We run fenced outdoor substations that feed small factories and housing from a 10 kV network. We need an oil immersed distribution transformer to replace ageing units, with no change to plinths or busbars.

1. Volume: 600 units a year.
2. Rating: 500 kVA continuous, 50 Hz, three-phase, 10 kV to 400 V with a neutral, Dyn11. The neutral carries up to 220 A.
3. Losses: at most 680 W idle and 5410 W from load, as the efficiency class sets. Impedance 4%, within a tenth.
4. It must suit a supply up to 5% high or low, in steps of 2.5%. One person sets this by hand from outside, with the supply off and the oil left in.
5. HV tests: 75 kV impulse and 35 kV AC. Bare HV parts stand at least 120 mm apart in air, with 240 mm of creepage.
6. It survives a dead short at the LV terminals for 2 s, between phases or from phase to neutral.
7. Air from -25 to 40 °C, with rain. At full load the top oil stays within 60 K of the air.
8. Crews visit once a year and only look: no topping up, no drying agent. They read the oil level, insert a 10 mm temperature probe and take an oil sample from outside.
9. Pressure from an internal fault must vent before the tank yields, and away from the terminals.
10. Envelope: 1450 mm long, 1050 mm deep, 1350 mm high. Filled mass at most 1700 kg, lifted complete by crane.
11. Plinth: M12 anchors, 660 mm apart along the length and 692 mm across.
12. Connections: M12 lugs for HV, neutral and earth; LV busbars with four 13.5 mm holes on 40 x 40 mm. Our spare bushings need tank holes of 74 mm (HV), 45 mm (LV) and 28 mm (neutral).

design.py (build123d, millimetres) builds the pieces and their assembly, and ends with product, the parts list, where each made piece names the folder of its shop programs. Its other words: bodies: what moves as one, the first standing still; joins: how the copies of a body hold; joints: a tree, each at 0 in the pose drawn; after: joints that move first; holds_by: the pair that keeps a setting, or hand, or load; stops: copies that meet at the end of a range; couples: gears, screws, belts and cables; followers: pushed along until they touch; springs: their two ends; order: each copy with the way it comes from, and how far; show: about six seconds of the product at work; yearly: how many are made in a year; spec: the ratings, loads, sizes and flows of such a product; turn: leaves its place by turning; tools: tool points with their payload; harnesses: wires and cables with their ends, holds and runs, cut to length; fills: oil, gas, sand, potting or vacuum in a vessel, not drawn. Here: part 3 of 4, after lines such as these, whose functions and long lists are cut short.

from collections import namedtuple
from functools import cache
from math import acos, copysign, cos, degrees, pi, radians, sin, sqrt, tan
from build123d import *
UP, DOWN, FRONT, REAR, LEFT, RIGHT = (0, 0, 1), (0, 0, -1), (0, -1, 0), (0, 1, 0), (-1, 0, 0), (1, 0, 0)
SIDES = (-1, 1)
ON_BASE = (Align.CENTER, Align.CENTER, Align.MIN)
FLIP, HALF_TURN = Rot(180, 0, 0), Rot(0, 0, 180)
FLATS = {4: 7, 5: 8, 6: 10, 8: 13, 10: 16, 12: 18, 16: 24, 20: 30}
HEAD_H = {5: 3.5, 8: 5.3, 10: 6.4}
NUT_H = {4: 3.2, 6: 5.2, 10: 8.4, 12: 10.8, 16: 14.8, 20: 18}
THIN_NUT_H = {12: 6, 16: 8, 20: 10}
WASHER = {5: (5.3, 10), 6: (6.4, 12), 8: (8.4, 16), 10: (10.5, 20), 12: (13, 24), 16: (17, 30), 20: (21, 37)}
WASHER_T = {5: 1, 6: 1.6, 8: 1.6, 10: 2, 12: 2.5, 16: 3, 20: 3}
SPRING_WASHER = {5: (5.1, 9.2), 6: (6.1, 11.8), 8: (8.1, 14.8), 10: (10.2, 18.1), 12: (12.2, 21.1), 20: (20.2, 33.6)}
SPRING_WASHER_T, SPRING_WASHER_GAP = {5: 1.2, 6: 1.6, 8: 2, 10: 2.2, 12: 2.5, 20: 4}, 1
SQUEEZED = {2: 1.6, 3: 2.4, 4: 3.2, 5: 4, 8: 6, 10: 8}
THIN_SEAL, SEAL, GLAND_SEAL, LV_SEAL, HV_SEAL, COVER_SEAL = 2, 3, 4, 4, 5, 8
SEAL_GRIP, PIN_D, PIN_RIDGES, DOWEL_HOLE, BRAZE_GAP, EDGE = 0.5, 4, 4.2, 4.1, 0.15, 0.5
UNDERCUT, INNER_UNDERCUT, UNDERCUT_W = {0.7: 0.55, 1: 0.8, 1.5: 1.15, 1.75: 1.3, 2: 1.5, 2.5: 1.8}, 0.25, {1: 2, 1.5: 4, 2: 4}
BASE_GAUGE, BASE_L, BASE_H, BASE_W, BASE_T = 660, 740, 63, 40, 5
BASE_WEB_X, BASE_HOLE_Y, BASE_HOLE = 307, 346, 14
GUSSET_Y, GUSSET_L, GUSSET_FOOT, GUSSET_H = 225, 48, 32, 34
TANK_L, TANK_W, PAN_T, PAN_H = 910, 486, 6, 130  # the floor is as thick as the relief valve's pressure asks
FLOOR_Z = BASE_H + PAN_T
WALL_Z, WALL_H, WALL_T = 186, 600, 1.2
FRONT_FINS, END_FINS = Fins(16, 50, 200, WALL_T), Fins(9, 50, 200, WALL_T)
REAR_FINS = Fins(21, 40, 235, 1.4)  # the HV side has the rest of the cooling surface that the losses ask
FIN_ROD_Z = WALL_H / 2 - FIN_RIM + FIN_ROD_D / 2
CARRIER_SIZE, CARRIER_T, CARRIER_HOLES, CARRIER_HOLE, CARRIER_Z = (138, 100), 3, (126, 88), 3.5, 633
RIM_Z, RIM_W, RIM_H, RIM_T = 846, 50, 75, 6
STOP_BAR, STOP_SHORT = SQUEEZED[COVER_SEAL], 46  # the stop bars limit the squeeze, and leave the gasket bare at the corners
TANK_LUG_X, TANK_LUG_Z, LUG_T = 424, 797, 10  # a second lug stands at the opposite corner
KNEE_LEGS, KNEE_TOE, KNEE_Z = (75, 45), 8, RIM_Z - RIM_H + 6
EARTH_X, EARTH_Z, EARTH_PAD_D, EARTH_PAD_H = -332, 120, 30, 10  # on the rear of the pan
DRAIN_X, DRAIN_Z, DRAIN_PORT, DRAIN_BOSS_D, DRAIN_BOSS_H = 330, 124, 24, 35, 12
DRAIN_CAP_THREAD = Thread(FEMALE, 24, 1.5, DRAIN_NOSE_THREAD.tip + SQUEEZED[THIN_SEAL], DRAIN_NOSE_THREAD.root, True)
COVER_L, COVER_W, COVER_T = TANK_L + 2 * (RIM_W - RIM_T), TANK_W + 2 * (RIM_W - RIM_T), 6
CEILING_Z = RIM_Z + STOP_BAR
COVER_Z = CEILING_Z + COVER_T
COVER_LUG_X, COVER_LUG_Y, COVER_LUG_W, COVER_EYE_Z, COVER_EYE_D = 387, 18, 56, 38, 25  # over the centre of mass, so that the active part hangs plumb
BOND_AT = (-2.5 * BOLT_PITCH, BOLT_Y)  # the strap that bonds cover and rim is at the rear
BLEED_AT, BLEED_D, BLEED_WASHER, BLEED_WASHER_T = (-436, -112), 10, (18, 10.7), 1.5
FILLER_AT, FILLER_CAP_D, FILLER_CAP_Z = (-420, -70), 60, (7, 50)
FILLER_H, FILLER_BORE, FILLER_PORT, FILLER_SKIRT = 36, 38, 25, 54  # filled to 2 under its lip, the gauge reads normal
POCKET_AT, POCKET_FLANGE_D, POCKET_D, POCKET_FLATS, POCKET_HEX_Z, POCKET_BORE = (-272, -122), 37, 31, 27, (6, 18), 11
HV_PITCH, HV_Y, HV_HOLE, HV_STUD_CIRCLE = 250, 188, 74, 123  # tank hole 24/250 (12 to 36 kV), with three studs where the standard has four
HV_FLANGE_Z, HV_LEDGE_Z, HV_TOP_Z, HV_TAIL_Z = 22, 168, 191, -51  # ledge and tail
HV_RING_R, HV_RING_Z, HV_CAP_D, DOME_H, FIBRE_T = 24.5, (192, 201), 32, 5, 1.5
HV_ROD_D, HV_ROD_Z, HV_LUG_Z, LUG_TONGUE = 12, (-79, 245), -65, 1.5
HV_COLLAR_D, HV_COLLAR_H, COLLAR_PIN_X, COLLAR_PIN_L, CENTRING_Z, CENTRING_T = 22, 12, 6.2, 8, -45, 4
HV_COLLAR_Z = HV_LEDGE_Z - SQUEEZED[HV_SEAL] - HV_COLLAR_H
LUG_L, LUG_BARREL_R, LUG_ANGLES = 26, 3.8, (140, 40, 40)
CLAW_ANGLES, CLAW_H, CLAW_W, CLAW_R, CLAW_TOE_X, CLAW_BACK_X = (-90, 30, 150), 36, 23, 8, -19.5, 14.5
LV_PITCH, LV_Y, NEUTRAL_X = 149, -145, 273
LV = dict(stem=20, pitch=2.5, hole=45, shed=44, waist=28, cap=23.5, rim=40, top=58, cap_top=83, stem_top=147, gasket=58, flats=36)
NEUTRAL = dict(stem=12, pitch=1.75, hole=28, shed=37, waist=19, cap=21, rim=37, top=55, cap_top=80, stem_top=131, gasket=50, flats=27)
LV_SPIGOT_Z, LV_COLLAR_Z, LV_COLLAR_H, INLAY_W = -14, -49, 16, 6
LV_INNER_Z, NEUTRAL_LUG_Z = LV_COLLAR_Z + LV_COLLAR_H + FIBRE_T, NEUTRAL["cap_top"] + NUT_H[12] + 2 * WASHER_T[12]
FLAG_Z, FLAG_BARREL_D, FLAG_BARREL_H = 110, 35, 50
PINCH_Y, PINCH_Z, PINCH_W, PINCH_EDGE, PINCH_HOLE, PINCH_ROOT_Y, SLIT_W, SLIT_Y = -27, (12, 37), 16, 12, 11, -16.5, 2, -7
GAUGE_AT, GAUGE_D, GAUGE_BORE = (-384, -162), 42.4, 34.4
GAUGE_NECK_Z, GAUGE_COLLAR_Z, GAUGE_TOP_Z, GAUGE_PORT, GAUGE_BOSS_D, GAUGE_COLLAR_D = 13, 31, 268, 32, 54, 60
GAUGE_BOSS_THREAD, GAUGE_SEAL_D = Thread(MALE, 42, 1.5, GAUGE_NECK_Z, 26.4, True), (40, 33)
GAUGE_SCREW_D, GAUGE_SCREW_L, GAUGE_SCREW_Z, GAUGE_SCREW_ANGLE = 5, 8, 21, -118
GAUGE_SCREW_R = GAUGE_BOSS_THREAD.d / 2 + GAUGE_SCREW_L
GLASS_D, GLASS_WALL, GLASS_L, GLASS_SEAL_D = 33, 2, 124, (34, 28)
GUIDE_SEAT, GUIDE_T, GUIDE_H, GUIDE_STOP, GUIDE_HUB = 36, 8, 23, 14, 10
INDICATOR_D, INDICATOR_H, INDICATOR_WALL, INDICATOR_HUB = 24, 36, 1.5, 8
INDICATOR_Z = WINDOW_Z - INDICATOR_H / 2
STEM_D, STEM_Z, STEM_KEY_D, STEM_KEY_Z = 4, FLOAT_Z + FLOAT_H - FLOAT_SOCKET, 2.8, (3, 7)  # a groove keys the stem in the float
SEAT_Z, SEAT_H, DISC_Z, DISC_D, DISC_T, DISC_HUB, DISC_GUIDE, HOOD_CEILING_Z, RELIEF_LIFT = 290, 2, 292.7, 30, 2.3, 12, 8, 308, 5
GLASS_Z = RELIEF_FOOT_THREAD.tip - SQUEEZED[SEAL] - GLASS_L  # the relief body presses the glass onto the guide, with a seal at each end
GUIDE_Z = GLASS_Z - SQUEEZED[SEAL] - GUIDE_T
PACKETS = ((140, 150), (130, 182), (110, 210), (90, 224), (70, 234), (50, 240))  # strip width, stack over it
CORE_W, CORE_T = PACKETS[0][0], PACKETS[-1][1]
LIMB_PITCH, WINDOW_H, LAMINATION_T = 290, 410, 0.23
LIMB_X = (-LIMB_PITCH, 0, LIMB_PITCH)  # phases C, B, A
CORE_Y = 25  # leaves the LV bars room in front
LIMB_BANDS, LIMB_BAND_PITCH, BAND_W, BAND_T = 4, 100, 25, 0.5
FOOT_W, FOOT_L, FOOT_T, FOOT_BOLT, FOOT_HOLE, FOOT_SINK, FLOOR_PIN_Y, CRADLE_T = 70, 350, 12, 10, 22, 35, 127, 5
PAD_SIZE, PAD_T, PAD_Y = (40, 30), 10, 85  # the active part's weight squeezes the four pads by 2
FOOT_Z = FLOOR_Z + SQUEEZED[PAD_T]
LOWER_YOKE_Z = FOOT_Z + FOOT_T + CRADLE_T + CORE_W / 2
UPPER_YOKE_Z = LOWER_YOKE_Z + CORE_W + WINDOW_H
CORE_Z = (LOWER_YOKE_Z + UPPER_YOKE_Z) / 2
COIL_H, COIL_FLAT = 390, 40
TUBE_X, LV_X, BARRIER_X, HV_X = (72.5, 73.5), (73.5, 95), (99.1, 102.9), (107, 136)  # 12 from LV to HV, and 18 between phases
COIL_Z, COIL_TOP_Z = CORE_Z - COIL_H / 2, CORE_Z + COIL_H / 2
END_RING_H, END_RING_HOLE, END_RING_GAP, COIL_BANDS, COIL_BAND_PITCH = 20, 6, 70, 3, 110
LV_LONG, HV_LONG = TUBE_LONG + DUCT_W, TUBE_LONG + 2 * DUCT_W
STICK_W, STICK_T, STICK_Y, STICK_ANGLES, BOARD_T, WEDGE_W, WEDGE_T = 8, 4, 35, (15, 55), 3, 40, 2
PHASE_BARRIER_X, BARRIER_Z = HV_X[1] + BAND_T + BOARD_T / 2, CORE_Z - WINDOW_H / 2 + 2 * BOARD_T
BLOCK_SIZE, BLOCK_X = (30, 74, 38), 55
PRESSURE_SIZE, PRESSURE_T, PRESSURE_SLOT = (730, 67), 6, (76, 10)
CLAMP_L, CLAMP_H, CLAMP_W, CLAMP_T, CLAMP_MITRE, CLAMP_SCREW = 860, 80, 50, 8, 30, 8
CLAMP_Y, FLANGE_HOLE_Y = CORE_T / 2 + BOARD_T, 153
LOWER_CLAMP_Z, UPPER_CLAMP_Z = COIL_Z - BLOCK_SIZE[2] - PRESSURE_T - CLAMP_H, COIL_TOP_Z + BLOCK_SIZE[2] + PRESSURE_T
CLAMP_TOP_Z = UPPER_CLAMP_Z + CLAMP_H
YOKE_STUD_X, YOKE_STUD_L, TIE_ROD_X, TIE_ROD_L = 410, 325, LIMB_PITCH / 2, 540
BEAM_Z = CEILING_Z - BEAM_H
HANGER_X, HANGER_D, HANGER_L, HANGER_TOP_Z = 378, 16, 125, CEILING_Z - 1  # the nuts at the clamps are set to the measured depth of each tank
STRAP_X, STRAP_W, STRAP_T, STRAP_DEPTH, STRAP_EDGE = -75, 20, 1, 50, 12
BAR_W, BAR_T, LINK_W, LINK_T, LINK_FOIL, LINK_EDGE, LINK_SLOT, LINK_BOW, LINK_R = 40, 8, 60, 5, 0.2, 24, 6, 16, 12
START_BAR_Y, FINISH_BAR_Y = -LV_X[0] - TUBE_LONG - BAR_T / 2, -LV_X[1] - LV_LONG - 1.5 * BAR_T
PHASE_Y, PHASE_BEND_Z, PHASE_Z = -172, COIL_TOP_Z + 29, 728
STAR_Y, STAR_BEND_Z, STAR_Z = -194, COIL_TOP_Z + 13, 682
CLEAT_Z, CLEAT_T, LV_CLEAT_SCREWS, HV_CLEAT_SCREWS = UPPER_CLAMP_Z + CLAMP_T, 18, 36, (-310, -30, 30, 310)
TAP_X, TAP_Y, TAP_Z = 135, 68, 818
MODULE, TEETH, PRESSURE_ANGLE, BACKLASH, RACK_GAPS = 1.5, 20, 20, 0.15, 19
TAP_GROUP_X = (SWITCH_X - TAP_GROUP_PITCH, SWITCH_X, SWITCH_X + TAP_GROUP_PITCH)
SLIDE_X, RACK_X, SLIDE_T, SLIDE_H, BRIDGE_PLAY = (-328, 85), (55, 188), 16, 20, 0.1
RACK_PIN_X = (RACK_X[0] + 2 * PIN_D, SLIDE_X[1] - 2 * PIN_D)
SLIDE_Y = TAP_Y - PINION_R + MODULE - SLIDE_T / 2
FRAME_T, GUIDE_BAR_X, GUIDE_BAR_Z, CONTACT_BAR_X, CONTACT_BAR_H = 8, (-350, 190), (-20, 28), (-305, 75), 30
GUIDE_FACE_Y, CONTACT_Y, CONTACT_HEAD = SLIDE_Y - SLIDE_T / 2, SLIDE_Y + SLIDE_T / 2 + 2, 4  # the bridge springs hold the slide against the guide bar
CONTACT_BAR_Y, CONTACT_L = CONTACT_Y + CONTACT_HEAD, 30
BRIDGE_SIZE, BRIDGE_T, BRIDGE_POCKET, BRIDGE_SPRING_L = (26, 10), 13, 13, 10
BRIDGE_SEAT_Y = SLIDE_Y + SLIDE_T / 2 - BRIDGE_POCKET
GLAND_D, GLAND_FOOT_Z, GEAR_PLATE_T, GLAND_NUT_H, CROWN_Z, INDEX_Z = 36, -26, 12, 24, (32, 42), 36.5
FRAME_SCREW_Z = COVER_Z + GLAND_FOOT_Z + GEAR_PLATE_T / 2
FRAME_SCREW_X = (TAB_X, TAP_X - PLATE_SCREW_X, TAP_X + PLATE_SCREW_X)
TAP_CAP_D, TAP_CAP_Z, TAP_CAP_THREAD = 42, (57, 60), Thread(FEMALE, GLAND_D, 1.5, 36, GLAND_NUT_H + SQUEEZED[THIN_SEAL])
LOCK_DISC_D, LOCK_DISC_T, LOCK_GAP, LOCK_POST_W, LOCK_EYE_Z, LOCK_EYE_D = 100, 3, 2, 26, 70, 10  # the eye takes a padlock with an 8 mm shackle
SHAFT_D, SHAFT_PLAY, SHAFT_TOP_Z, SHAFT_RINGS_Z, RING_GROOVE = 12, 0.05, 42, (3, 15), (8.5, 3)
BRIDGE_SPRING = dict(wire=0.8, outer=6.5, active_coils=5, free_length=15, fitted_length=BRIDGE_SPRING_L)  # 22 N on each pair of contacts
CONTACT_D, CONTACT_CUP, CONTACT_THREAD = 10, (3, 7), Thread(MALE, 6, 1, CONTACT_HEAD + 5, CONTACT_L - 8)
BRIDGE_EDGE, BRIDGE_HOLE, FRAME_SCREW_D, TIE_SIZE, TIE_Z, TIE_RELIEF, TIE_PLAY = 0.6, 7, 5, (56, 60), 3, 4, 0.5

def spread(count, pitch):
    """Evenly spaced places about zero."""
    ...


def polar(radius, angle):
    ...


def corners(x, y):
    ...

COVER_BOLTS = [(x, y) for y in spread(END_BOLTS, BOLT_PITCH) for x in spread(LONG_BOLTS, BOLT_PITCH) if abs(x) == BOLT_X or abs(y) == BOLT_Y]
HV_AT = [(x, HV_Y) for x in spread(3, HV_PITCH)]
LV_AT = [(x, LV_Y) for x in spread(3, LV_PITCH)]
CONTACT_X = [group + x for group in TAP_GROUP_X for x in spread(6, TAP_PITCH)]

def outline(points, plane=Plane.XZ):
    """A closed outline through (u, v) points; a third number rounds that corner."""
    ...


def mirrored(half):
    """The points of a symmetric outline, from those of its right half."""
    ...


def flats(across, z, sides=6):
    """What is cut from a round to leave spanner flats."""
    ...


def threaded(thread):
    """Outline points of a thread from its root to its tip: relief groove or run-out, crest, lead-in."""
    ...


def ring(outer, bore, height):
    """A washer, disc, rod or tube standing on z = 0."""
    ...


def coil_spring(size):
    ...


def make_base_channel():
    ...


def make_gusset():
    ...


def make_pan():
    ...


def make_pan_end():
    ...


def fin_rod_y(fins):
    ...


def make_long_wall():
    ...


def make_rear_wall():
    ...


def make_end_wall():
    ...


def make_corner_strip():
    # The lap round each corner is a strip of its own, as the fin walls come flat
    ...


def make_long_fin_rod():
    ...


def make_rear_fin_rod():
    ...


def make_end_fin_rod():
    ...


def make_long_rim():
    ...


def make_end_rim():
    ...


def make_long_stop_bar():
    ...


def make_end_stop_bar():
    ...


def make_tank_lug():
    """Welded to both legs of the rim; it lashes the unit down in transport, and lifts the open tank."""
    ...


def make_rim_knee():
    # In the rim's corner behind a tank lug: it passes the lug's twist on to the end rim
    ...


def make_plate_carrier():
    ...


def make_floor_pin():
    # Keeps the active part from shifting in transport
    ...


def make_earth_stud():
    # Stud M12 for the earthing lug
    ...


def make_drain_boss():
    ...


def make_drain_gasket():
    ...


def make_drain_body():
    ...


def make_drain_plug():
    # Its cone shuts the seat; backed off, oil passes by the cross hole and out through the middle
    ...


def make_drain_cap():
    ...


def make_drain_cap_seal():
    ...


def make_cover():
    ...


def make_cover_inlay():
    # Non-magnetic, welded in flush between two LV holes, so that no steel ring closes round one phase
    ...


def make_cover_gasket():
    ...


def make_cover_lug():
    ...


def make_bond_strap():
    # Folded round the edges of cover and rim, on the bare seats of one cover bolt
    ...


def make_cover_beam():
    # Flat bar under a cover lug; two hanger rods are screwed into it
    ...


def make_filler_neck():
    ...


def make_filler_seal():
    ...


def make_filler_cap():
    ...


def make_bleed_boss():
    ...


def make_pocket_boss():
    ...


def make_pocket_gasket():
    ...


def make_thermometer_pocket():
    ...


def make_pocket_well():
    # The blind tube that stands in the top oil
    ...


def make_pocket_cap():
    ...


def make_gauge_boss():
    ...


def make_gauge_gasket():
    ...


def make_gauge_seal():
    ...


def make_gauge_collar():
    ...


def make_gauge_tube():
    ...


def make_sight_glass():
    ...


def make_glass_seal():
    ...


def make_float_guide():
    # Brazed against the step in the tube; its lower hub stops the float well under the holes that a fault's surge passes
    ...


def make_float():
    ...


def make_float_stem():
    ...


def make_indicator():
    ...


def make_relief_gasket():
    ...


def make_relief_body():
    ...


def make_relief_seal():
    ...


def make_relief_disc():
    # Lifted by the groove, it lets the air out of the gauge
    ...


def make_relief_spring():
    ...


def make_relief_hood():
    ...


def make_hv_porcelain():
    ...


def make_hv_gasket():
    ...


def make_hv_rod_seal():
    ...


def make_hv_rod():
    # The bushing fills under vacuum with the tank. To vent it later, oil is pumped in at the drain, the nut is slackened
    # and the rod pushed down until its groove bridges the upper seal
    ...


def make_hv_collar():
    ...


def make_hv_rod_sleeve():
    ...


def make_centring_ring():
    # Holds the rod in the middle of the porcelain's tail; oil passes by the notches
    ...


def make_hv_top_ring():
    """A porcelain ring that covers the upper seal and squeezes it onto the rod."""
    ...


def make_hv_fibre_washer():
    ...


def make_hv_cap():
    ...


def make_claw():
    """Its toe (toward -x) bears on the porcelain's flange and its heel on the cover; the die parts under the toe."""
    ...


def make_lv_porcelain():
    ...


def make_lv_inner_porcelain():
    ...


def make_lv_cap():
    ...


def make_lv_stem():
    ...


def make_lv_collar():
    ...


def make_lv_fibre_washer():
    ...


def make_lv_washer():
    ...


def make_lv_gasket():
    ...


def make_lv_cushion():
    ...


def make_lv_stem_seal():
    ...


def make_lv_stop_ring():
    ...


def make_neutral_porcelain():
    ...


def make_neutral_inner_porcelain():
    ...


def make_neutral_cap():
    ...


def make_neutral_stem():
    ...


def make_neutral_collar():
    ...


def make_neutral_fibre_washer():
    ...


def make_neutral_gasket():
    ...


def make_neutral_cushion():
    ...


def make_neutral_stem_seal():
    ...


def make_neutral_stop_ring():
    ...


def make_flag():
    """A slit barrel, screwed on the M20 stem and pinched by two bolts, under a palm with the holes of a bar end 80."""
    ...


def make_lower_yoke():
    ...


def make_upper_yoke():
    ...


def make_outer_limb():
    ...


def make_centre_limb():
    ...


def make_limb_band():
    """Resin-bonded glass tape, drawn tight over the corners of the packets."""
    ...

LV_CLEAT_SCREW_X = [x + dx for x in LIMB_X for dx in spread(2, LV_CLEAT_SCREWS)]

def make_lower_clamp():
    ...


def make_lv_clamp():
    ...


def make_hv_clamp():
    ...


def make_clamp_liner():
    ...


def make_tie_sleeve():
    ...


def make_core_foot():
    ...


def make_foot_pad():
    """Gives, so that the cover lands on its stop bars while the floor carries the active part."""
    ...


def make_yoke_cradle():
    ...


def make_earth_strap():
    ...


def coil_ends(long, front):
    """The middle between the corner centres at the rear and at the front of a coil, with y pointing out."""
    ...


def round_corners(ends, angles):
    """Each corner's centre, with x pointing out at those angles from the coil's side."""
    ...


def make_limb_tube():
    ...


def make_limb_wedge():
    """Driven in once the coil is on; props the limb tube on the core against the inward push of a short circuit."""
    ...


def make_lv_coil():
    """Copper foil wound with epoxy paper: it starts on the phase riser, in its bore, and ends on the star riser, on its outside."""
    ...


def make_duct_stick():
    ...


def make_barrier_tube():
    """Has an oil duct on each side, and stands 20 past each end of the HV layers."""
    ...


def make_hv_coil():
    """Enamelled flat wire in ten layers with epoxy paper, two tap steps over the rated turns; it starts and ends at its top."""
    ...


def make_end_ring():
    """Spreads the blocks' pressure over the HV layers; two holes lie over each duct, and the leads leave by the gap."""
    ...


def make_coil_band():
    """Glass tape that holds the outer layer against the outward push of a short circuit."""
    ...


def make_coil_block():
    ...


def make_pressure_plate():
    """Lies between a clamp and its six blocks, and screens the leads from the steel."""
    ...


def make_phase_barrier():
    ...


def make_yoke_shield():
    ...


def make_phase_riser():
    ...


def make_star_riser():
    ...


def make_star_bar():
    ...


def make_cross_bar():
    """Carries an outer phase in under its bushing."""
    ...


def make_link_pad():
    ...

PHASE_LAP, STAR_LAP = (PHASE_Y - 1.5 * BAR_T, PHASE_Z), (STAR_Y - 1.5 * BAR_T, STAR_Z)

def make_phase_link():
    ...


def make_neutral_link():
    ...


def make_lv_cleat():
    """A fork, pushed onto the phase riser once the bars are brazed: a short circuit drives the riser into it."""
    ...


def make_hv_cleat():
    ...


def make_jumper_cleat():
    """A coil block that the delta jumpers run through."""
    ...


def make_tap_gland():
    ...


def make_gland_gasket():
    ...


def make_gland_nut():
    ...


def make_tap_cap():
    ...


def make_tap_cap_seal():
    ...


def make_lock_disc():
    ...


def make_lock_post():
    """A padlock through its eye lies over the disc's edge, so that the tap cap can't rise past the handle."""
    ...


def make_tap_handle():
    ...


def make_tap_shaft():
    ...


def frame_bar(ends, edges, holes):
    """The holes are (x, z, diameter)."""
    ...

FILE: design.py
def make_contact_bar():
    return frame_bar(CONTACT_BAR_X, spread(2, CONTACT_BAR_H), [(x, 0, CONTACT_THREAD.d + 0.1) for x in CONTACT_X])


def make_frame_tie():
    """Holds the two bars against the contact springs, and guides the slide between them."""
    front, rear, slot = GUIDE_FACE_Y - SLIDE_Y + TIE_PLAY, CONTACT_BAR_Y - SLIDE_Y - TIE_PLAY, FRAME_T + TIE_PLAY
    bars = ((front - slot / 2, sum(GUIDE_BAR_Z) / 2, GUIDE_BAR_Z[1] - GUIDE_BAR_Z[0] + TIE_PLAY), (rear + slot / 2, 0, CONTACT_BAR_H + TIE_PLAY))
    with BuildPart() as part:
        with BuildSketch(Plane.YZ):
            with Locations(((front + rear) / 2, TIE_Z)):
                RectangleRounded(*TIE_SIZE, 5)
            with Locations(((front + rear) / 2, 0)):
                Rectangle(rear - front, SLIDE_H + TIE_PLAY, mode=Mode.SUBTRACT)
            for y, z, height in bars:
                with Locations((y, z)):
                    Rectangle(slot, height, mode=Mode.SUBTRACT)
                    with GridLocations(0, height - TIE_RELIEF, 1, 2):
                        SlotCenterToCenter(slot, TIE_RELIEF, mode=Mode.SUBTRACT)  # corner reliefs
        extrude(amount=FRAME_T / 2, both=True)
    return part.part


def lapped_bar(ends, cut_away):
    """Slide and rack meet in a half lap, bonded with epoxy and dowelled."""
    with BuildPart() as part:
        with Locations((sum(ends) / 2, 0, 0)):
            Box(ends[1] - ends[0], SLIDE_T, SLIDE_H)
        with Locations((RACK_X[0], 0, 0)):
            Box(SLIDE_X[1] - RACK_X[0], SLIDE_T, SLIDE_H, align=(Align.MIN, Align.CENTER, cut_away), mode=Mode.SUBTRACT)
        with Locations(*[(x, 0, 0) for x in RACK_PIN_X]):
            Hole(DOWEL_HOLE / 2)
    return part.part


def make_tap_slide():
    bar = lapped_bar(SLIDE_X, Align.MIN)
    with BuildPart() as part:
        add(bar)
        with BuildSketch(Plane.XZ.offset(-SLIDE_T / 2)), Locations(*[(x, 0) for x in TAP_GROUP_X]):
            SlotOverall(*[size + 2 * BRIDGE_PLAY for size in BRIDGE_SIZE])
        extrude(amount=BRIDGE_POCKET, mode=Mode.SUBTRACT)
    return part.part


def make_tap_rack():
    bar, slope, half = lapped_bar(RACK_X, Align.MAX), tan(radians(PRESSURE_ANGLE)), pi * MODULE / 4 + BACKLASH / 2
    gap = outline(mirrored([(half - 1.25 * MODULE * slope, -2.25 * MODULE), (half + MODULE * slope, 0)]), Plane.XY)
    with BuildPart() as part:
        add(bar)
        with BuildSketch(), Locations((TAP_X, SLIDE_T / 2)), GridLocations(pi * MODULE, 0, RACK_GAPS, 1):
            add(gap)
        extrude(amount=SLIDE_H, both=True, mode=Mode.SUBTRACT)
        with Locations((TAP_X, 0, 0)):
            Hole(PIN_D / 2)
    return part.part


def make_rack_pin():
    return ring(PIN_D, 0, SLIDE_H)  # of glass-epoxy rod, as it passes close to the live contacts


def make_fixed_contact():
    """A flat head, an M6 shank and a cup that the tap lead is soldered into."""
    r, shank, (cup, depth) = CONTACT_D / 2, CONTACT_THREAD.d / 2, CONTACT_CUP
    with BuildPart() as part:
        revolve(outline([(0, 0), (r - 0.8, 0), (r, EDGE), (r, CONTACT_HEAD), (shank, CONTACT_HEAD), *threaded(CONTACT_THREAD), (shank - UNDERCUT[CONTACT_THREAD.pitch], CONTACT_L),
                         (cup / 2, CONTACT_L), (cup / 2, CONTACT_L - depth), (0, CONTACT_L - depth)]), Axis.Z)
    return part.part


def make_contact_bridge():
    with BuildPart() as part:
        with BuildSketch(Plane.XZ):
            SlotOverall(*BRIDGE_SIZE)
        extrude(amount=BRIDGE_T)
        chamfer(part.faces().sort_by(Axis.Y)[-1].edges(), BRIDGE_EDGE)
        with Locations(Plane.XZ.offset(BRIDGE_T)):
            Hole(BRIDGE_HOLE / 2, BRIDGE_SEAT_Y + BRIDGE_SPRING_L + BRIDGE_T - CONTACT_Y)
    return part.part


def make_bridge_spring():
    return coil_spring(BRIDGE_SPRING)


# Standard parts

def hex_bolt(d, length):
    with BuildPart() as part:
        r, h = FLATS[d] / 2, HEAD_H[d]
        revolve(outline([(0, -length), (d / 2 - 0.6, -length), (d / 2, 0.6 - length), (d / 2, 0), (1.16 * r, 0), (1.16 * r, h - d / 10), (0.98 * r, h), (0, h)]), Axis.Z)
        extrude(flats(FLATS[d], 0), h, mode=Mode.SUBTRACT)
    return part.part


def hex_nut(d, height=None):
    r, h = FLATS[d] / 2, height or NUT_H[d]
    with BuildPart() as part:
        revolve(outline([(d / 2, 0), (0.98 * r, 0), (1.16 * r, d / 10), (1.16 * r, h - d / 10), (0.98 * r, h), (d / 2, h)]), Axis.Z)
        extrude(flats(FLATS[d], 0), h, mode=Mode.SUBTRACT)
    return part.part


def plain_washer(d):
    return ring(WASHER[d][1], WASHER[d][0], WASHER_T[d])


def large_washer(d):
    return ring(3 * d, WASHER[d][0], WASHER_T[d])


def spring_washer(d):
    bore, outer = SPRING_WASHER[d]
    with BuildPart() as part:
        with BuildSketch():
            Circle(outer / 2)
            Circle(bore / 2, mode=Mode.SUBTRACT)
            Rectangle(outer, SPRING_WASHER_GAP, align=(Align.MIN, Align.CENTER), mode=Mode.SUBTRACT)
        extrude(amount=SPRING_WASHER_T[d])  # pressed flat
    return part.part


def threaded_rod(d, length):
    with BuildPart() as part:
        Cylinder(d / 2, length, align=(Align.CENTER, Align.CENTER, Align.MAX))
    return part.part


def weld_stud(d, length):
    with BuildPart() as part:
        revolve(outline([(0, 0), (d / 2 + 1.5, 0), (d / 2 + 1.5, 1.5), (d / 2, 3), (d / 2, length - 0.6), (d / 2 - 0.6, length), (0, length)]), Axis.Z)
    return part.part


def grooved_pin(length, grooved):
    with BuildPart() as part:
        Cylinder(PIN_D / 2, length, align=ON_BASE)
        with PolarLocations(PIN_RIDGES / 2 - EDGE, 3):
            Cylinder(EDGE, grooved, align=ON_BASE)  # the ridges that bite into the hole, without their grooves
    return part.part


def set_screw(d, length):
    with BuildPart() as part:
        Cylinder(d / 2, length, align=(Align.CENTER, Align.CENTER, Align.MAX))
        with BuildSketch():
            RegularPolygon(d / 4, 6, major_radius=False)
        extrude(amount=-d / 2, mode=Mode.SUBTRACT)
    return part.part


def cable_lug():
    with BuildPart() as part:
        with BuildSketch():
            Circle(11)
            Rectangle(LUG_L, 7, align=(Align.MIN, Align.CENTER))
            Circle(6.5, mode=Mode.SUBTRACT)
        extrude(amount=LUG_TONGUE)
        with BuildSketch(Plane.YZ.offset(LUG_L)), Locations((0, LUG_BARREL_R + 0.1)):
            Circle(LUG_BARREL_R)
        extrude(amount=-12)
    return part.part


def o_ring(bore, cord):
    with BuildPart() as part:
        Torus((bore + cord) / 2, cord / 2)
    return part.part


# Places

def facing(point, way):
    return Plane(point, z_dir=way).location


def lift(z):
    return Pos(0, 0, z)


def seated(z, thickness):
    """A flat seal of that thickness, in the middle of its gap above z."""
    return lift(z - (thickness - SQUEEZED[thickness]) / 2)


FRONT_REAR = (HALF_TURN, Rot(0, 0, 0))
LONG_SIDES = [turn * Pos(0, TANK_W / 2) for turn in FRONT_REAR]
END_SIDES = [Rot(0, 0, angle) * Pos(0, TANK_L / 2) for angle in (90, -90)]
FRONT_RODS, REAR_RODS, END_RODS = [[Pos(0, fin_rod_y(fins), WALL_Z + WALL_H / 2 + side * FIN_ROD_Z) for side in SIDES] for fins in (FRONT_FINS, REAR_FINS, END_FINS)]
CORNER_STRIPS = [side * Pos(length / 2 + beside.t, fins.t, WALL_Z) for side, length, fins, beside in zip(
    LONG_SIDES + END_SIDES, (TANK_L, TANK_L, TANK_W, TANK_W), (FRONT_FINS, REAR_FINS, END_FINS, END_FINS), (END_FINS, END_FINS, REAR_FINS, FRONT_FINS))]
DRAIN_BOSS = facing((DRAIN_X, -TANK_W / 2, DRAIN_Z), FRONT)
DRAIN = DRAIN_BOSS * lift(DRAIN_BOSS_H + SQUEEZED[THIN_SEAL])
EARTH = facing((EARTH_X, TANK_W / 2, EARTH_Z), REAR)
FILLER, BLEED, POCKET, GAUGE, TAP, STAR_POINT = [Pos(*at, COVER_Z) for at in (FILLER_AT, BLEED_AT, POCKET_AT, GAUGE_AT, (TAP_X, TAP_Y), (NEUTRAL_X, LV_Y))]
GAUGE_SCREW_WAY = (*polar(1, GAUGE_SCREW_ANGLE), 0)
HV_PLACES, LV_PLACES = [Pos(*at, COVER_Z) for at in HV_AT], [Pos(*at, COVER_Z) for at in LV_AT]
CLAWS = [place * Rot(0, 0, angle) * Pos(HV_STUD_CIRCLE / 2, 0) for place in HV_PLACES for angle in CLAW_ANGLES]
LINE_LUGS = [place * lift(HV_LUG_Z) * Rot(0, 0, angle) for place, angle in zip(HV_PLACES, LUG_ANGLES)]
HV_NUT_Z = HV_RING_Z[1] + FIBRE_T + DOME_H
HV_WASHER_Z, UNDER_LUG = HV_NUT_Z + THIN_NUT_H[12], lift(HV_LUG_Z) * FLIP
PINCH_NUT_SEATS, PINCH_HEAD_SEATS = [[place * facing((side * PINCH_W / 2, PINCH_Y, FLAG_Z + z), (side, 0, 0)) for place in LV_PLACES for z in PINCH_Z] for side in SIDES]
UNDER_LINK = lift(LV_COLLAR_Z - LINK_T) * FLIP
CORE = Pos(0, CORE_Y)
CORE_SIDES = [CORE * turn for turn in FRONT_REAR]
COILS = [CORE * Pos(x, 0, COIL_Z) for x in LIMB_X]
STICK_CORNERS = round_corners(coil_ends(LV_LONG, BAR_T), STICK_ANGLES)
STICKS = [place * Pos(STICK_T / 2, 0) for half in (LV_X[1], BARRIER_X[1]) for place in (
    *[turn * Pos(half, side * STICK_Y) for turn in FRONT_REAR for side in SIDES], *[corner * Pos(half - COIL_FLAT / 2, 0) for corner in STICK_CORNERS],
    Rot(0, 0, 90) * Pos(half + LV_LONG, 0), Rot(0, 0, -90) * Pos(half + LV_LONG + 2 * BAR_T, 0))]
WEDGES = [Rot(0, 0, angle) * Pos((size + WEDGE_T) / 2 + BAND_T, 0) for angle, size in zip(range(0, 360, 90), (CORE_W, CORE_T) * 2)]
BLOCKS = [coil * Pos(x, y, z) for z in (-BLOCK_SIZE[2], COIL_H) for x, y in corners(BLOCK_X, FLANGE_HOLE_Y) for coil in COILS]
YOKE_STUDS = [(side * YOKE_STUD_X, z + CLAMP_H / 2) for z in (LOWER_CLAMP_Z, UPPER_CLAMP_Z) for side in SIDES]
# Each seat is the face that a washer lies on, with z pointing away from it
COVER_SEATS = [Pos(*at, COVER_Z + STRAP_T * (at == BOND_AT)) for at in COVER_BOLTS]
RIM_SEATS = [Pos(*at, RIM_Z - RIM_T - STRAP_T * (at == BOND_AT)) * FLIP for at in COVER_BOLTS]
YOKE_SEATS = [CORE * facing((x, side * (CLAMP_Y + CLAMP_T), z), (0, side, 0)) for side in SIDES for x, z in YOKE_STUDS]
TIE_SEATS = [CORE * facing((x, y, z), way) for z, way in ((LOWER_CLAMP_Z + CLAMP_H - CLAMP_T, DOWN), (CLEAT_Z, UP)) for x, y in corners(TIE_ROD_X, FLANGE_HOLE_Y)]
FOOT_SEATS = [CORE * Pos(x, y, LOWER_CLAMP_Z + CLAMP_T) for x, y in corners(LIMB_PITCH, FLANGE_HOLE_Y)]
HANGER_SEATS = [CORE * facing((x, y, z), way) for z, way in ((CLAMP_TOP_Z - CLAMP_T, DOWN), (CLAMP_TOP_Z, UP), (BEAM_Z, DOWN))
                for x, y in corners(HANGER_X, FLANGE_HOLE_Y)]
CLEAT_SEATS = [CORE * Pos(x, y, CLEAT_Z + CLEAT_T) for xs, y in ((LV_CLEAT_SCREW_X, -FLANGE_HOLE_Y), (HV_CLEAT_SCREWS, FLANGE_HOLE_Y)) for x in xs]
STRAP_SEAT = CORE * Pos(STRAP_X, -FLANGE_HOLE_Y, CLAMP_TOP_Z + STRAP_T)
FRAME_SEATS = [facing((x, GUIDE_FACE_Y - FRAME_T, FRAME_SCREW_Z), FRONT) for x in FRAME_SCREW_X]
CONTACT_SEATS = [facing((x, CONTACT_BAR_Y + FRAME_T, TAP_Z), REAR) for x in CONTACT_X]

if __name__ == "__main__":
    one = cache(lambda make, *sizes: make(*sizes))
    washer, nut = lambda d: one(plain_washer, d), lambda d: lift(WASHER_T[d]) * one(hex_nut, d)
    bolt, thin_nut = lambda d, length: lift(WASHER_T[d]) * one(hex_bolt, d, length), lambda d: one(hex_nut, d, THIN_NUT_H[d])
    lock_nut, link_nut = lambda d: lift(WASHER_T[d] + NUT_H[d]) * thin_nut(d), lambda d, k: lift(WASHER_T[d] + SPRING_WASHER_T[d] + k * THIN_NUT_H[d]) * thin_nut(d)
    split_ring, sprung = lambda d: lift(WASHER_T[d]) * one(spring_washer, d), lambda d: lift(SPRING_WASHER_T[d])
    assembly = Compound(children=[
        *[turn * Pos(BASE_WEB_X, 0) * one(make_base_channel) for turn in FRONT_REAR],  # Base channel
        *[turn * Pos(-BASE_WEB_X, side * GUSSET_Y, BASE_H) * one(make_gusset) for turn in FRONT_REAR[::-1] for side in SIDES],  # Gusset
        lift(BASE_H) * make_pan(),  # Pan-1
        *[Pos(side * (TANK_L - PAN_T) / 2, 0, BASE_H) * one(make_pan_end) for side in SIDES],  # Pan end
        LONG_SIDES[0] * lift(WALL_Z) * make_long_wall(),  # Long wall-1
        LONG_SIDES[1] * lift(WALL_Z) * make_rear_wall(),  # Rear wall-1
        *[side * lift(WALL_Z) * one(make_end_wall) for side in END_SIDES],  # End wall
        *[place * one(make_corner_strip) for place in CORNER_STRIPS],  # Corner strip
        *[LONG_SIDES[0] * rod * one(make_long_fin_rod) for rod in FRONT_RODS],  # Long fin rod
        *[LONG_SIDES[1] * rod * one(make_rear_fin_rod) for rod in REAR_RODS],  # Rear fin rod
        *[side * rod * one(make_end_fin_rod) for side in END_SIDES for rod in END_RODS],  # End fin rod
        *[side * Pos(0, -RIM_T, RIM_Z) * one(make_long_rim) for side in LONG_SIDES],  # Long rim
        *[side * Pos(0, -RIM_T, RIM_Z) * one(make_end_rim) for side in END_SIDES],  # End rim
        *[side * Pos(0, RIM_W - RIM_T - STOP_BAR / 2, RIM_Z) * one(make_long_stop_bar) for side in LONG_SIDES],  # Long stop bar
        *[side * Pos(0, RIM_W - RIM_T - STOP_BAR / 2, RIM_Z) * one(make_end_stop_bar) for side in END_SIDES],  # End stop bar
        *[side * Pos(-TANK_LUG_X, 0, TANK_LUG_Z) * one(make_tank_lug) for side in LONG_SIDES],  # Tank lug
        *[side * Pos(RIM_T - TANK_L / 2, -RIM_T, KNEE_Z) * one(make_rim_knee) for side in LONG_SIDES],  # Rim knee
        Plane.XZ.offset(TANK_W / 2 + WALL_T + FRONT_FINS.depth).location * Pos(0, CARRIER_Z) * make_plate_carrier(),  # Plate carrier-1
        *[CORE * Pos(x, y, FLOOR_Z) * one(make_floor_pin) for x, y in corners(LIMB_PITCH, FLOOR_PIN_Y)],  # Floor pin
        EARTH * make_earth_stud(),  # Earth stud-1
        *[EARTH * lift(EARTH_PAD_H + z) * washer(12) for z in (0, WASHER_T[12])],  # Earth washer
        EARTH * lift(EARTH_PAD_H + WASHER_T[12]) * split_ring(12),  # Earth spring washer-1
        EARTH * lift(EARTH_PAD_H + WASHER_T[12]) * sprung(12) * nut(12),  # Earth nut-1
        DRAIN_BOSS * make_drain_boss(),  # Drain boss-1
        DRAIN_BOSS * seated(DRAIN_BOSS_H, THIN_SEAL) * make_drain_gasket(),  # Drain gasket-1
        DRAIN * make_drain_body(),  # Drain body-1
        DRAIN * make_drain_plug(),  # Drain plug-1
        DRAIN * make_drain_cap(),  # Drain cap-1
        DRAIN * lift(DRAIN_CAP_THREAD.root) * FLIP * make_drain_cap_seal(),  # Drain cap seal-1

        seated(RIM_Z, COVER_SEAL) * make_cover_gasket(),  # Cover gasket-1
        lift(CEILING_Z) * make_cover(),  # Cover-1
        *[Pos(x, LV_Y, CEILING_Z) * one(make_cover_inlay) for x in spread(2, LV_PITCH)],  # Cover inlay
        *[seat * washer(10) for seat in COVER_SEATS + RIM_SEATS],  # Cover washer
        *[seat * bolt(10, 40) for seat in COVER_SEATS],  # Cover bolt
        *[seat * split_ring(10) for seat in RIM_SEATS],  # Cover spring washer
        *[seat * sprung(10) * nut(10) for seat in RIM_SEATS],  # Cover nut
        Pos(*BOND_AT, COVER_Z) * make_bond_strap(),  # Bond strap-1
        *[Pos(side * COVER_LUG_X, COVER_LUG_Y, COVER_Z) * one(make_cover_lug) for side in SIDES],  # Cover lug
        *[CORE * Pos(side * HANGER_X, 0, BEAM_Z) * one(make_cover_beam) for side in SIDES],  # Cover beam
        FILLER * make_filler_neck(),  # Filler neck-1
        FILLER * lift(FILLER_H + SQUEEZED[SEAL] - SEAL) * make_filler_seal(),  # Filler seal-1
        FILLER * make_filler_cap(),  # Filler cap-1
        BLEED * lift(-COVER_T) * FLIP * make_bleed_boss(),  # Bleed boss-1
        BLEED * ring(*BLEED_WASHER, BLEED_WASHER_T),  # Bleed washer-1
        BLEED * lift(BLEED_WASHER_T) * hex_bolt(BLEED_D, 20),  # Bleed screw-1
        POCKET * lift(-COVER_T) * FLIP * make_pocket_boss(),  # Pocket boss-1
        POCKET * seated(0, THIN_SEAL) * make_pocket_gasket(),  # Pocket gasket-1
        POCKET * make_thermometer_pocket(),  # Thermometer pocket-1
        POCKET * make_pocket_well(),  # Pocket well-1
        POCKET * one(make_pocket_cap),  # Pocket cap-1

        GAUGE * make_gauge_boss(),  # Gauge boss-1
        GAUGE * seated(GAUGE_NECK_Z, THIN_SEAL) * make_gauge_gasket(),  # Gauge gasket-1

        GAUGE * seated(GAUGE_BOSS_THREAD.tip, THIN_SEAL) * make_gauge_seal(),  # Gauge seal-1
        GAUGE * make_gauge_collar(),  # Gauge collar-1
        GAUGE * facing((*polar(GAUGE_SCREW_R, GAUGE_SCREW_ANGLE), GAUGE_SCREW_Z), GAUGE_SCREW_WAY) * set_screw(GAUGE_SCREW_D, GAUGE_SCREW_L),  # Gauge set screw-1
        GAUGE * make_gauge_tube(),  # Gauge tube-1
        GAUGE * lift(GLASS_Z) * make_sight_glass(),  # Sight glass-1
        *[GAUGE * seated(z, SEAL) * one(make_glass_seal) for z in (GUIDE_Z + GUIDE_T, GLASS_Z + GLASS_L)],  # Glass seal
        GAUGE * lift(GUIDE_Z) * make_float_guide(),  # Float guide-1
        GAUGE * lift(STEM_Z) * make_float(),  # Float-1
        GAUGE * lift(STEM_Z) * make_float_stem(),  # Float stem-1
        GAUGE * lift(INDICATOR_Z) * make_indicator(),  # Indicator-1
        GAUGE * lift(INDICATOR_Z + INDICATOR_HUB) * hex_nut(STEM_D),  # Indicator nut-1
        GAUGE * seated(GAUGE_TOP_Z, THIN_SEAL) * make_relief_gasket(),  # Relief gasket-1
        GAUGE * make_relief_body(),  # Relief body-1
        GAUGE * lift(DISC_Z) * FLIP * make_relief_seal(),  # Relief seal-1
        GAUGE * lift(DISC_Z) * make_relief_disc(),  # Relief disc-1
        GAUGE * lift(DISC_Z + DISC_T) * make_relief_spring(),  # Relief spring-1
        GAUGE * make_relief_hood(),  # Relief hood-1

        *[place * seated(0, HV_SEAL) * one(make_hv_gasket) for place in HV_PLACES],  # HV gasket
        *[place * one(make_hv_porcelain) for place in HV_PLACES],  # HV porcelain
        *[place * one(make_hv_rod) for place in HV_PLACES],  # HV rod
        *[place * lift(HV_COLLAR_Z) * one(make_hv_collar) for place in HV_PLACES],  # HV collar
        *[place * facing((COLLAR_PIN_X, 0, HV_COLLAR_Z + HV_COLLAR_H / 2), RIGHT) * one(grooved_pin, COLLAR_PIN_L, COLLAR_PIN_L) for place in HV_PLACES],  # Collar pin
        *[place * lift(CENTRING_Z + CENTRING_T) * one(make_hv_rod_sleeve) for place in HV_PLACES],  # HV rod sleeve
        *[place * lift(CENTRING_Z) * one(make_centring_ring) for place in HV_PLACES],  # Centring ring
        *[place * seated(z, HV_SEAL) * one(make_hv_rod_seal) for z in (HV_LEDGE_Z - SQUEEZED[HV_SEAL], HV_TOP_Z) for place in HV_PLACES],  # HV rod seal
        *[place * one(make_hv_top_ring) for place in HV_PLACES],  # HV top ring
        *[place * lift(HV_RING_Z[1]) * one(make_hv_fibre_washer) for place in HV_PLACES],  # HV fibre washer
        *[place * lift(HV_NUT_Z - DOME_H) * one(make_hv_cap) for place in HV_PLACES],  # HV cap
        *[place * lift(z) * thin_nut(12) for z in (HV_NUT_Z, HV_WASHER_Z + 2 * WASHER_T[12], HV_LUG_Z + LUG_TONGUE) for place in HV_PLACES],  # HV nut
        *[place * lift(HV_WASHER_Z + z) * washer(12) for z in (0, WASHER_T[12]) for place in HV_PLACES],  # HV washer
        *[place * one(cable_lug) for place in LINE_LUGS],  # Line lug
        *[place * UNDER_LUG * washer(12) for place in HV_PLACES],  # Lug washer
        *[place * UNDER_LUG * split_ring(12) for place in HV_PLACES],  # Lug spring washer
        *[place * UNDER_LUG * link_nut(12, 0) for place in HV_PLACES],  # Lug nut
        *[place * one(weld_stud, 10, 50) for place in CLAWS],  # Claw stud
        *[place * one(make_claw) for place in CLAWS[:3]],  # Red claw
        *[place * one(make_claw) for place in CLAWS[3:6]],  # Green claw
        *[place * one(make_claw) for place in CLAWS[6:]],  # Yellow claw
        *[place * lift(CLAW_H) * washer(10) for place in CLAWS],  # Claw washer
        *[place * lift(CLAW_H) * nut(10) for place in CLAWS],  # Claw nut

        *[place * seated(0, LV_SEAL) * one(make_lv_gasket) for place in LV_PLACES],  # LV gasket
        *[place * lift(-COVER_T - BOARD_T) * one(make_lv_cushion) for place in LV_PLACES],  # LV cushion
        *[place * one(make_lv_porcelain) for place in LV_PLACES],  # LV porcelain
        *[place * one(make_lv_inner_porcelain) for place in LV_PLACES],  # LV inner porcelain
        *[place * one(make_lv_stem) for place in LV_PLACES],  # LV stem
        *[place * lift(LV_COLLAR_Z) * one(make_lv_collar) for place in LV_PLACES],  # LV collar
        *[place * lift(z - FIBRE_T) * one(make_lv_fibre_washer) for z in (LV_INNER_Z, LV["cap_top"]) for place in LV_PLACES],  # LV fibre washer
        *[place * seated(LV["top"], LV_SEAL) * one(make_lv_stem_seal) for place in LV_PLACES],  # LV stem seal
        *[place * lift(LV["top"]) * one(make_lv_stop_ring) for place in LV_PLACES],  # LV stop ring
        *[place * one(make_lv_cap) for place in LV_PLACES],  # LV cap
        *[place * lift(LV["cap_top"]) * one(make_lv_washer) for place in LV_PLACES],  # LV washer
        *[place * UNDER_LINK * washer(20) for place in LV_PLACES],  # Link washer
        *[place * UNDER_LINK * split_ring(20) for place in LV_PLACES],  # Link spring washer
        *[place * UNDER_LINK * link_nut(20, k) for k in range(2) for place in LV_PLACES],  # Link nut
        *[place * lift(LV["cap_top"] + DOME_H) * one(hex_nut, 20) for place in LV_PLACES],  # LV nut
        *[place * lift(FLAG_Z) * one(make_flag) for place in LV_PLACES],  # Flag
        *[seat * washer(10) for seat in PINCH_HEAD_SEATS + PINCH_NUT_SEATS],  # Flag washer
        *[seat * bolt(10, 45) for seat in PINCH_HEAD_SEATS],  # Flag bolt
        *[seat * split_ring(10) for seat in PINCH_NUT_SEATS],  # Flag spring washer
        *[seat * sprung(10) * nut(10) for seat in PINCH_NUT_SEATS],  # Flag nut
        STAR_POINT * seated(0, LV_SEAL) * make_neutral_gasket(),  # Neutral gasket-1
        STAR_POINT * lift(-COVER_T - BOARD_T) * make_neutral_cushion(),  # Neutral cushion-1
        STAR_POINT * make_neutral_porcelain(),  # Neutral porcelain-1
        STAR_POINT * make_neutral_inner_porcelain(),  # Neutral inner porcelain-1
        STAR_POINT * make_neutral_stem(),  # Neutral stem-1
        STAR_POINT * lift(LV_COLLAR_Z) * make_neutral_collar(),  # Neutral collar-1
        *[STAR_POINT * lift(z - FIBRE_T) * one(make_neutral_fibre_washer) for z in (LV_INNER_Z, NEUTRAL["cap_top"])],  # Neutral fibre washer
        STAR_POINT * seated(NEUTRAL["top"], LV_SEAL) * make_neutral_stem_seal(),  # Neutral stem seal-1
        STAR_POINT * lift(NEUTRAL["top"]) * make_neutral_stop_ring(),  # Neutral stop ring-1
        STAR_POINT * make_neutral_cap(),  # Neutral cap-1
        *[STAR_POINT * lift(z) * washer(12) for z in (NEUTRAL["cap_top"], NEUTRAL_LUG_Z - WASHER_T[12], NEUTRAL_LUG_Z)],  # Neutral washer
        STAR_POINT * lift(NEUTRAL_LUG_Z) * split_ring(12),  # Neutral spring washer-1
        *[STAR_POINT * lift(z) * nut(12) for z in (NEUTRAL["cap_top"], NEUTRAL_LUG_Z + SPRING_WASHER_T[12])],  # Neutral nut
        STAR_POINT * lift(NEUTRAL_LUG_Z) * sprung(12) * lock_nut(12),  # Neutral lock nut-1
        STAR_POINT * UNDER_LINK * washer(12),  # Neutral link washer-1
        STAR_POINT * UNDER_LINK * split_ring(12),  # Neutral link spring washer-1
        *[STAR_POINT * UNDER_LINK * link_nut(12, k) for k in range(2)],  # Neutral link nut

        CORE * lift(LOWER_YOKE_Z) * make_lower_yoke(),  # Lower yoke-1
        *[side * Pos(LIMB_PITCH, 0, CORE_Z) * one(make_outer_limb) for side in CORE_SIDES],  # Outer limb
        CORE * lift(CORE_Z) * make_centre_limb(),  # Centre limb-1
        CORE * lift(UPPER_YOKE_Z) * make_upper_yoke(),  # Upper yoke-1
        *[CORE * Pos(x, 0, CORE_Z + z) * one(make_limb_band) for x in LIMB_X for z in spread(LIMB_BANDS, LIMB_BAND_PITCH)],  # Limb band
        *[side * Pos(0, CLAMP_Y - BOARD_T / 2, z) * one(make_clamp_liner) for z in (LOWER_CLAMP_Z, UPPER_CLAMP_Z) for side in CORE_SIDES],  # Clamp liner
        *[side * Pos(0, CLAMP_Y, LOWER_CLAMP_Z) * one(make_lower_clamp) for side in CORE_SIDES],  # Lower clamp
        CORE * HALF_TURN * Pos(0, CLAMP_Y, UPPER_CLAMP_Z) * make_lv_clamp(),  # LV clamp-1
        CORE * Pos(0, CLAMP_Y, UPPER_CLAMP_Z) * make_hv_clamp(),  # HV clamp-1
        *[CORE * facing((x, YOKE_STUD_L / 2, z), REAR) * one(threaded_rod, 16, YOKE_STUD_L) for x, z in YOKE_STUDS],  # Yoke stud
        *[seat * washer(16) for seat in YOKE_SEATS],  # Yoke washer
        *[seat * nut(16) for seat in YOKE_SEATS],  # Yoke nut
        *[seat * lock_nut(16) for seat in YOKE_SEATS],  # Yoke lock nut
        *[CORE * Pos(x, y, CORE_Z + TIE_ROD_L / 2) * one(threaded_rod, 12, TIE_ROD_L) for x, y in corners(TIE_ROD_X, FLANGE_HOLE_Y)],  # Tie rod
        *[CORE * Pos(x, y, COIL_Z - BLOCK_SIZE[2]) * one(make_tie_sleeve) for x, y in corners(TIE_ROD_X, FLANGE_HOLE_Y)],  # Tie sleeve
        *[seat * washer(12) for seat in TIE_SEATS],  # Tie washer
        *[seat * nut(12) for seat in TIE_SEATS],  # Tie nut
        *[seat * lock_nut(12) for seat in TIE_SEATS],  # Tie lock nut
        *[CORE * Pos(side * LIMB_PITCH, 0, FOOT_Z) * one(make_core_foot) for side in SIDES],  # Core foot
        *[CORE * Pos(x, y) * seated(FLOOR_Z, PAD_T) * one(make_foot_pad) for x, y in corners(LIMB_PITCH, PAD_Y)],  # Foot pad
        *[CORE * Pos(side * LIMB_PITCH, 0, FOOT_Z + FOOT_T) * one(make_yoke_cradle) for side in SIDES],  # Yoke cradle
        *[seat * one(spring_washer, FOOT_BOLT) for seat in FOOT_SEATS],  # Foot spring washer
        *[seat * sprung(FOOT_BOLT) * one(hex_bolt, FOOT_BOLT, 50) for seat in FOOT_SEATS],  # Foot bolt
        *[CORE * Pos(x, y, HANGER_TOP_Z) * one(threaded_rod, HANGER_D, HANGER_L) for x, y in corners(HANGER_X, FLANGE_HOLE_Y)],  # Hanger rod
        *[seat * washer(16) for seat in HANGER_SEATS],  # Hanger washer
        *[seat * nut(16) for seat in HANGER_SEATS],  # Hanger nut
        CORE * Pos(STRAP_X, -PACKETS[-2][1] / 2, CLAMP_TOP_Z) * make_earth_strap(),  # Earth strap-1
        STRAP_SEAT * washer(8),  # Strap washer-1
        STRAP_SEAT * split_ring(8),  # Strap spring washer-1
        STRAP_SEAT * sprung(8) * bolt(8, 16),  # Strap screw-1

        *[coil * one(make_limb_tube) for coil in COILS],  # Limb tube
        *[coil * wedge * one(make_limb_wedge) for wedge in WEDGES for coil in COILS],  # Limb wedge
        *[coil * one(make_lv_coil) for coil in COILS],  # LV coil
        *[coil * stick * one(make_duct_stick) for coil in COILS for stick in STICKS],  # Duct stick
        *[coil * one(make_barrier_tube) for coil in COILS],  # Barrier tube
        *[coil * lift(END_RING_H) * one(make_hv_coil) for coil in COILS],  # HV coil
        *[coil * lift(z) * one(make_end_ring) for z in (0, COIL_H - END_RING_H) for coil in COILS],  # End ring
        *[coil * lift((COIL_H - BAND_W) / 2 + z) * one(make_coil_band) for coil in COILS for z in spread(COIL_BANDS, COIL_BAND_PITCH)],  # Coil band
        *[side * lift(z) * one(make_pressure_plate) for z in (LOWER_CLAMP_Z + CLAMP_H, UPPER_CLAMP_Z - PRESSURE_T) for side in CORE_SIDES],  # Pressure plate
        *[place * one(make_coil_block) for place in BLOCKS[:-6]],  # Coil block
        *[CORE * Pos(x + side * PHASE_BARRIER_X, 0, BARRIER_Z) * one(make_phase_barrier) for x in LIMB_X[::2] for side in SIDES],  # Phase barrier
        *[CORE * Pos(side * LIMB_PITCH / 2, 0, CORE_Z + z) * one(make_yoke_shield) for z in (-WINDOW_H / 2, WINDOW_H / 2 - BOARD_T) for side in SIDES],  # Yoke shield
        *[coil * Pos(0, START_BAR_Y) * one(make_phase_riser) for coil in COILS],  # Phase riser
        *[coil * Pos(0, FINISH_BAR_Y) * one(make_star_riser) for coil in COILS],  # Star riser
        Pos(0, STAR_Y - BAR_T, STAR_Z - BAR_W / 2) * make_star_bar(),  # Star bar-1
        *[Pos(side * (LIMB_PITCH + LV_PITCH) / 2, PHASE_Y - BAR_T, PHASE_Z - BAR_W / 2) * one(make_cross_bar) for side in SIDES],  # Cross bar
        Pos(0, PHASE_Y - BAR_T, PHASE_Z - BAR_W / 2) * make_link_pad(),  # Link pad-1
        *[Pos(x, *PHASE_LAP) * one(make_phase_link) for x, _ in LV_AT],  # Phase link
        Pos(NEUTRAL_X, *STAR_LAP) * make_neutral_link(),  # Neutral link-1
        *[Pos(x, PHASE_Y, CLEAT_Z) * one(make_lv_cleat) for x in LIMB_X],  # LV cleat
        CORE * Pos(0, FLANGE_HOLE_Y, CLEAT_Z) * make_hv_cleat(),  # HV cleat-1
        *[place * one(make_jumper_cleat) for place in BLOCKS[-6:]],  # Jumper cleat
        *[seat * washer(8) for seat in CLEAT_SEATS],  # Cleat washer
        *[seat * split_ring(8) for seat in CLEAT_SEATS],  # Cleat spring washer
        *[seat * sprung(8) * bolt(8, 30) for seat in CLEAT_SEATS],  # Cleat screw

        TAP * make_tap_gland(),  # Tap gland-1
        TAP * seated(-COVER_T - SQUEEZED[GLAND_SEAL], GLAND_SEAL) * make_gland_gasket(),  # Gland gasket-1
        TAP * make_gland_nut(),  # Gland nut-1
        TAP * seated(GLAND_NUT_H, THIN_SEAL) * make_tap_cap_seal(),  # Tap cap seal-1
        TAP * make_tap_cap(),  # Tap cap-1
        TAP * lift(TAP_CAP_Z[1]) * make_lock_disc(),  # Lock disc-1
        TAP * Pos(LOCK_DISC_D / 2 + LOCK_GAP, 0) * make_lock_post(),  # Lock post-1
        TAP * make_tap_handle(),  # Tap handle-1
        TAP * make_tap_shaft(),  # Tap shaft-1
        *[TAP * lift(z) * one(o_ring, RING_GROOVE[0], 2) for z in SHAFT_RINGS_Z],  # Shaft O ring
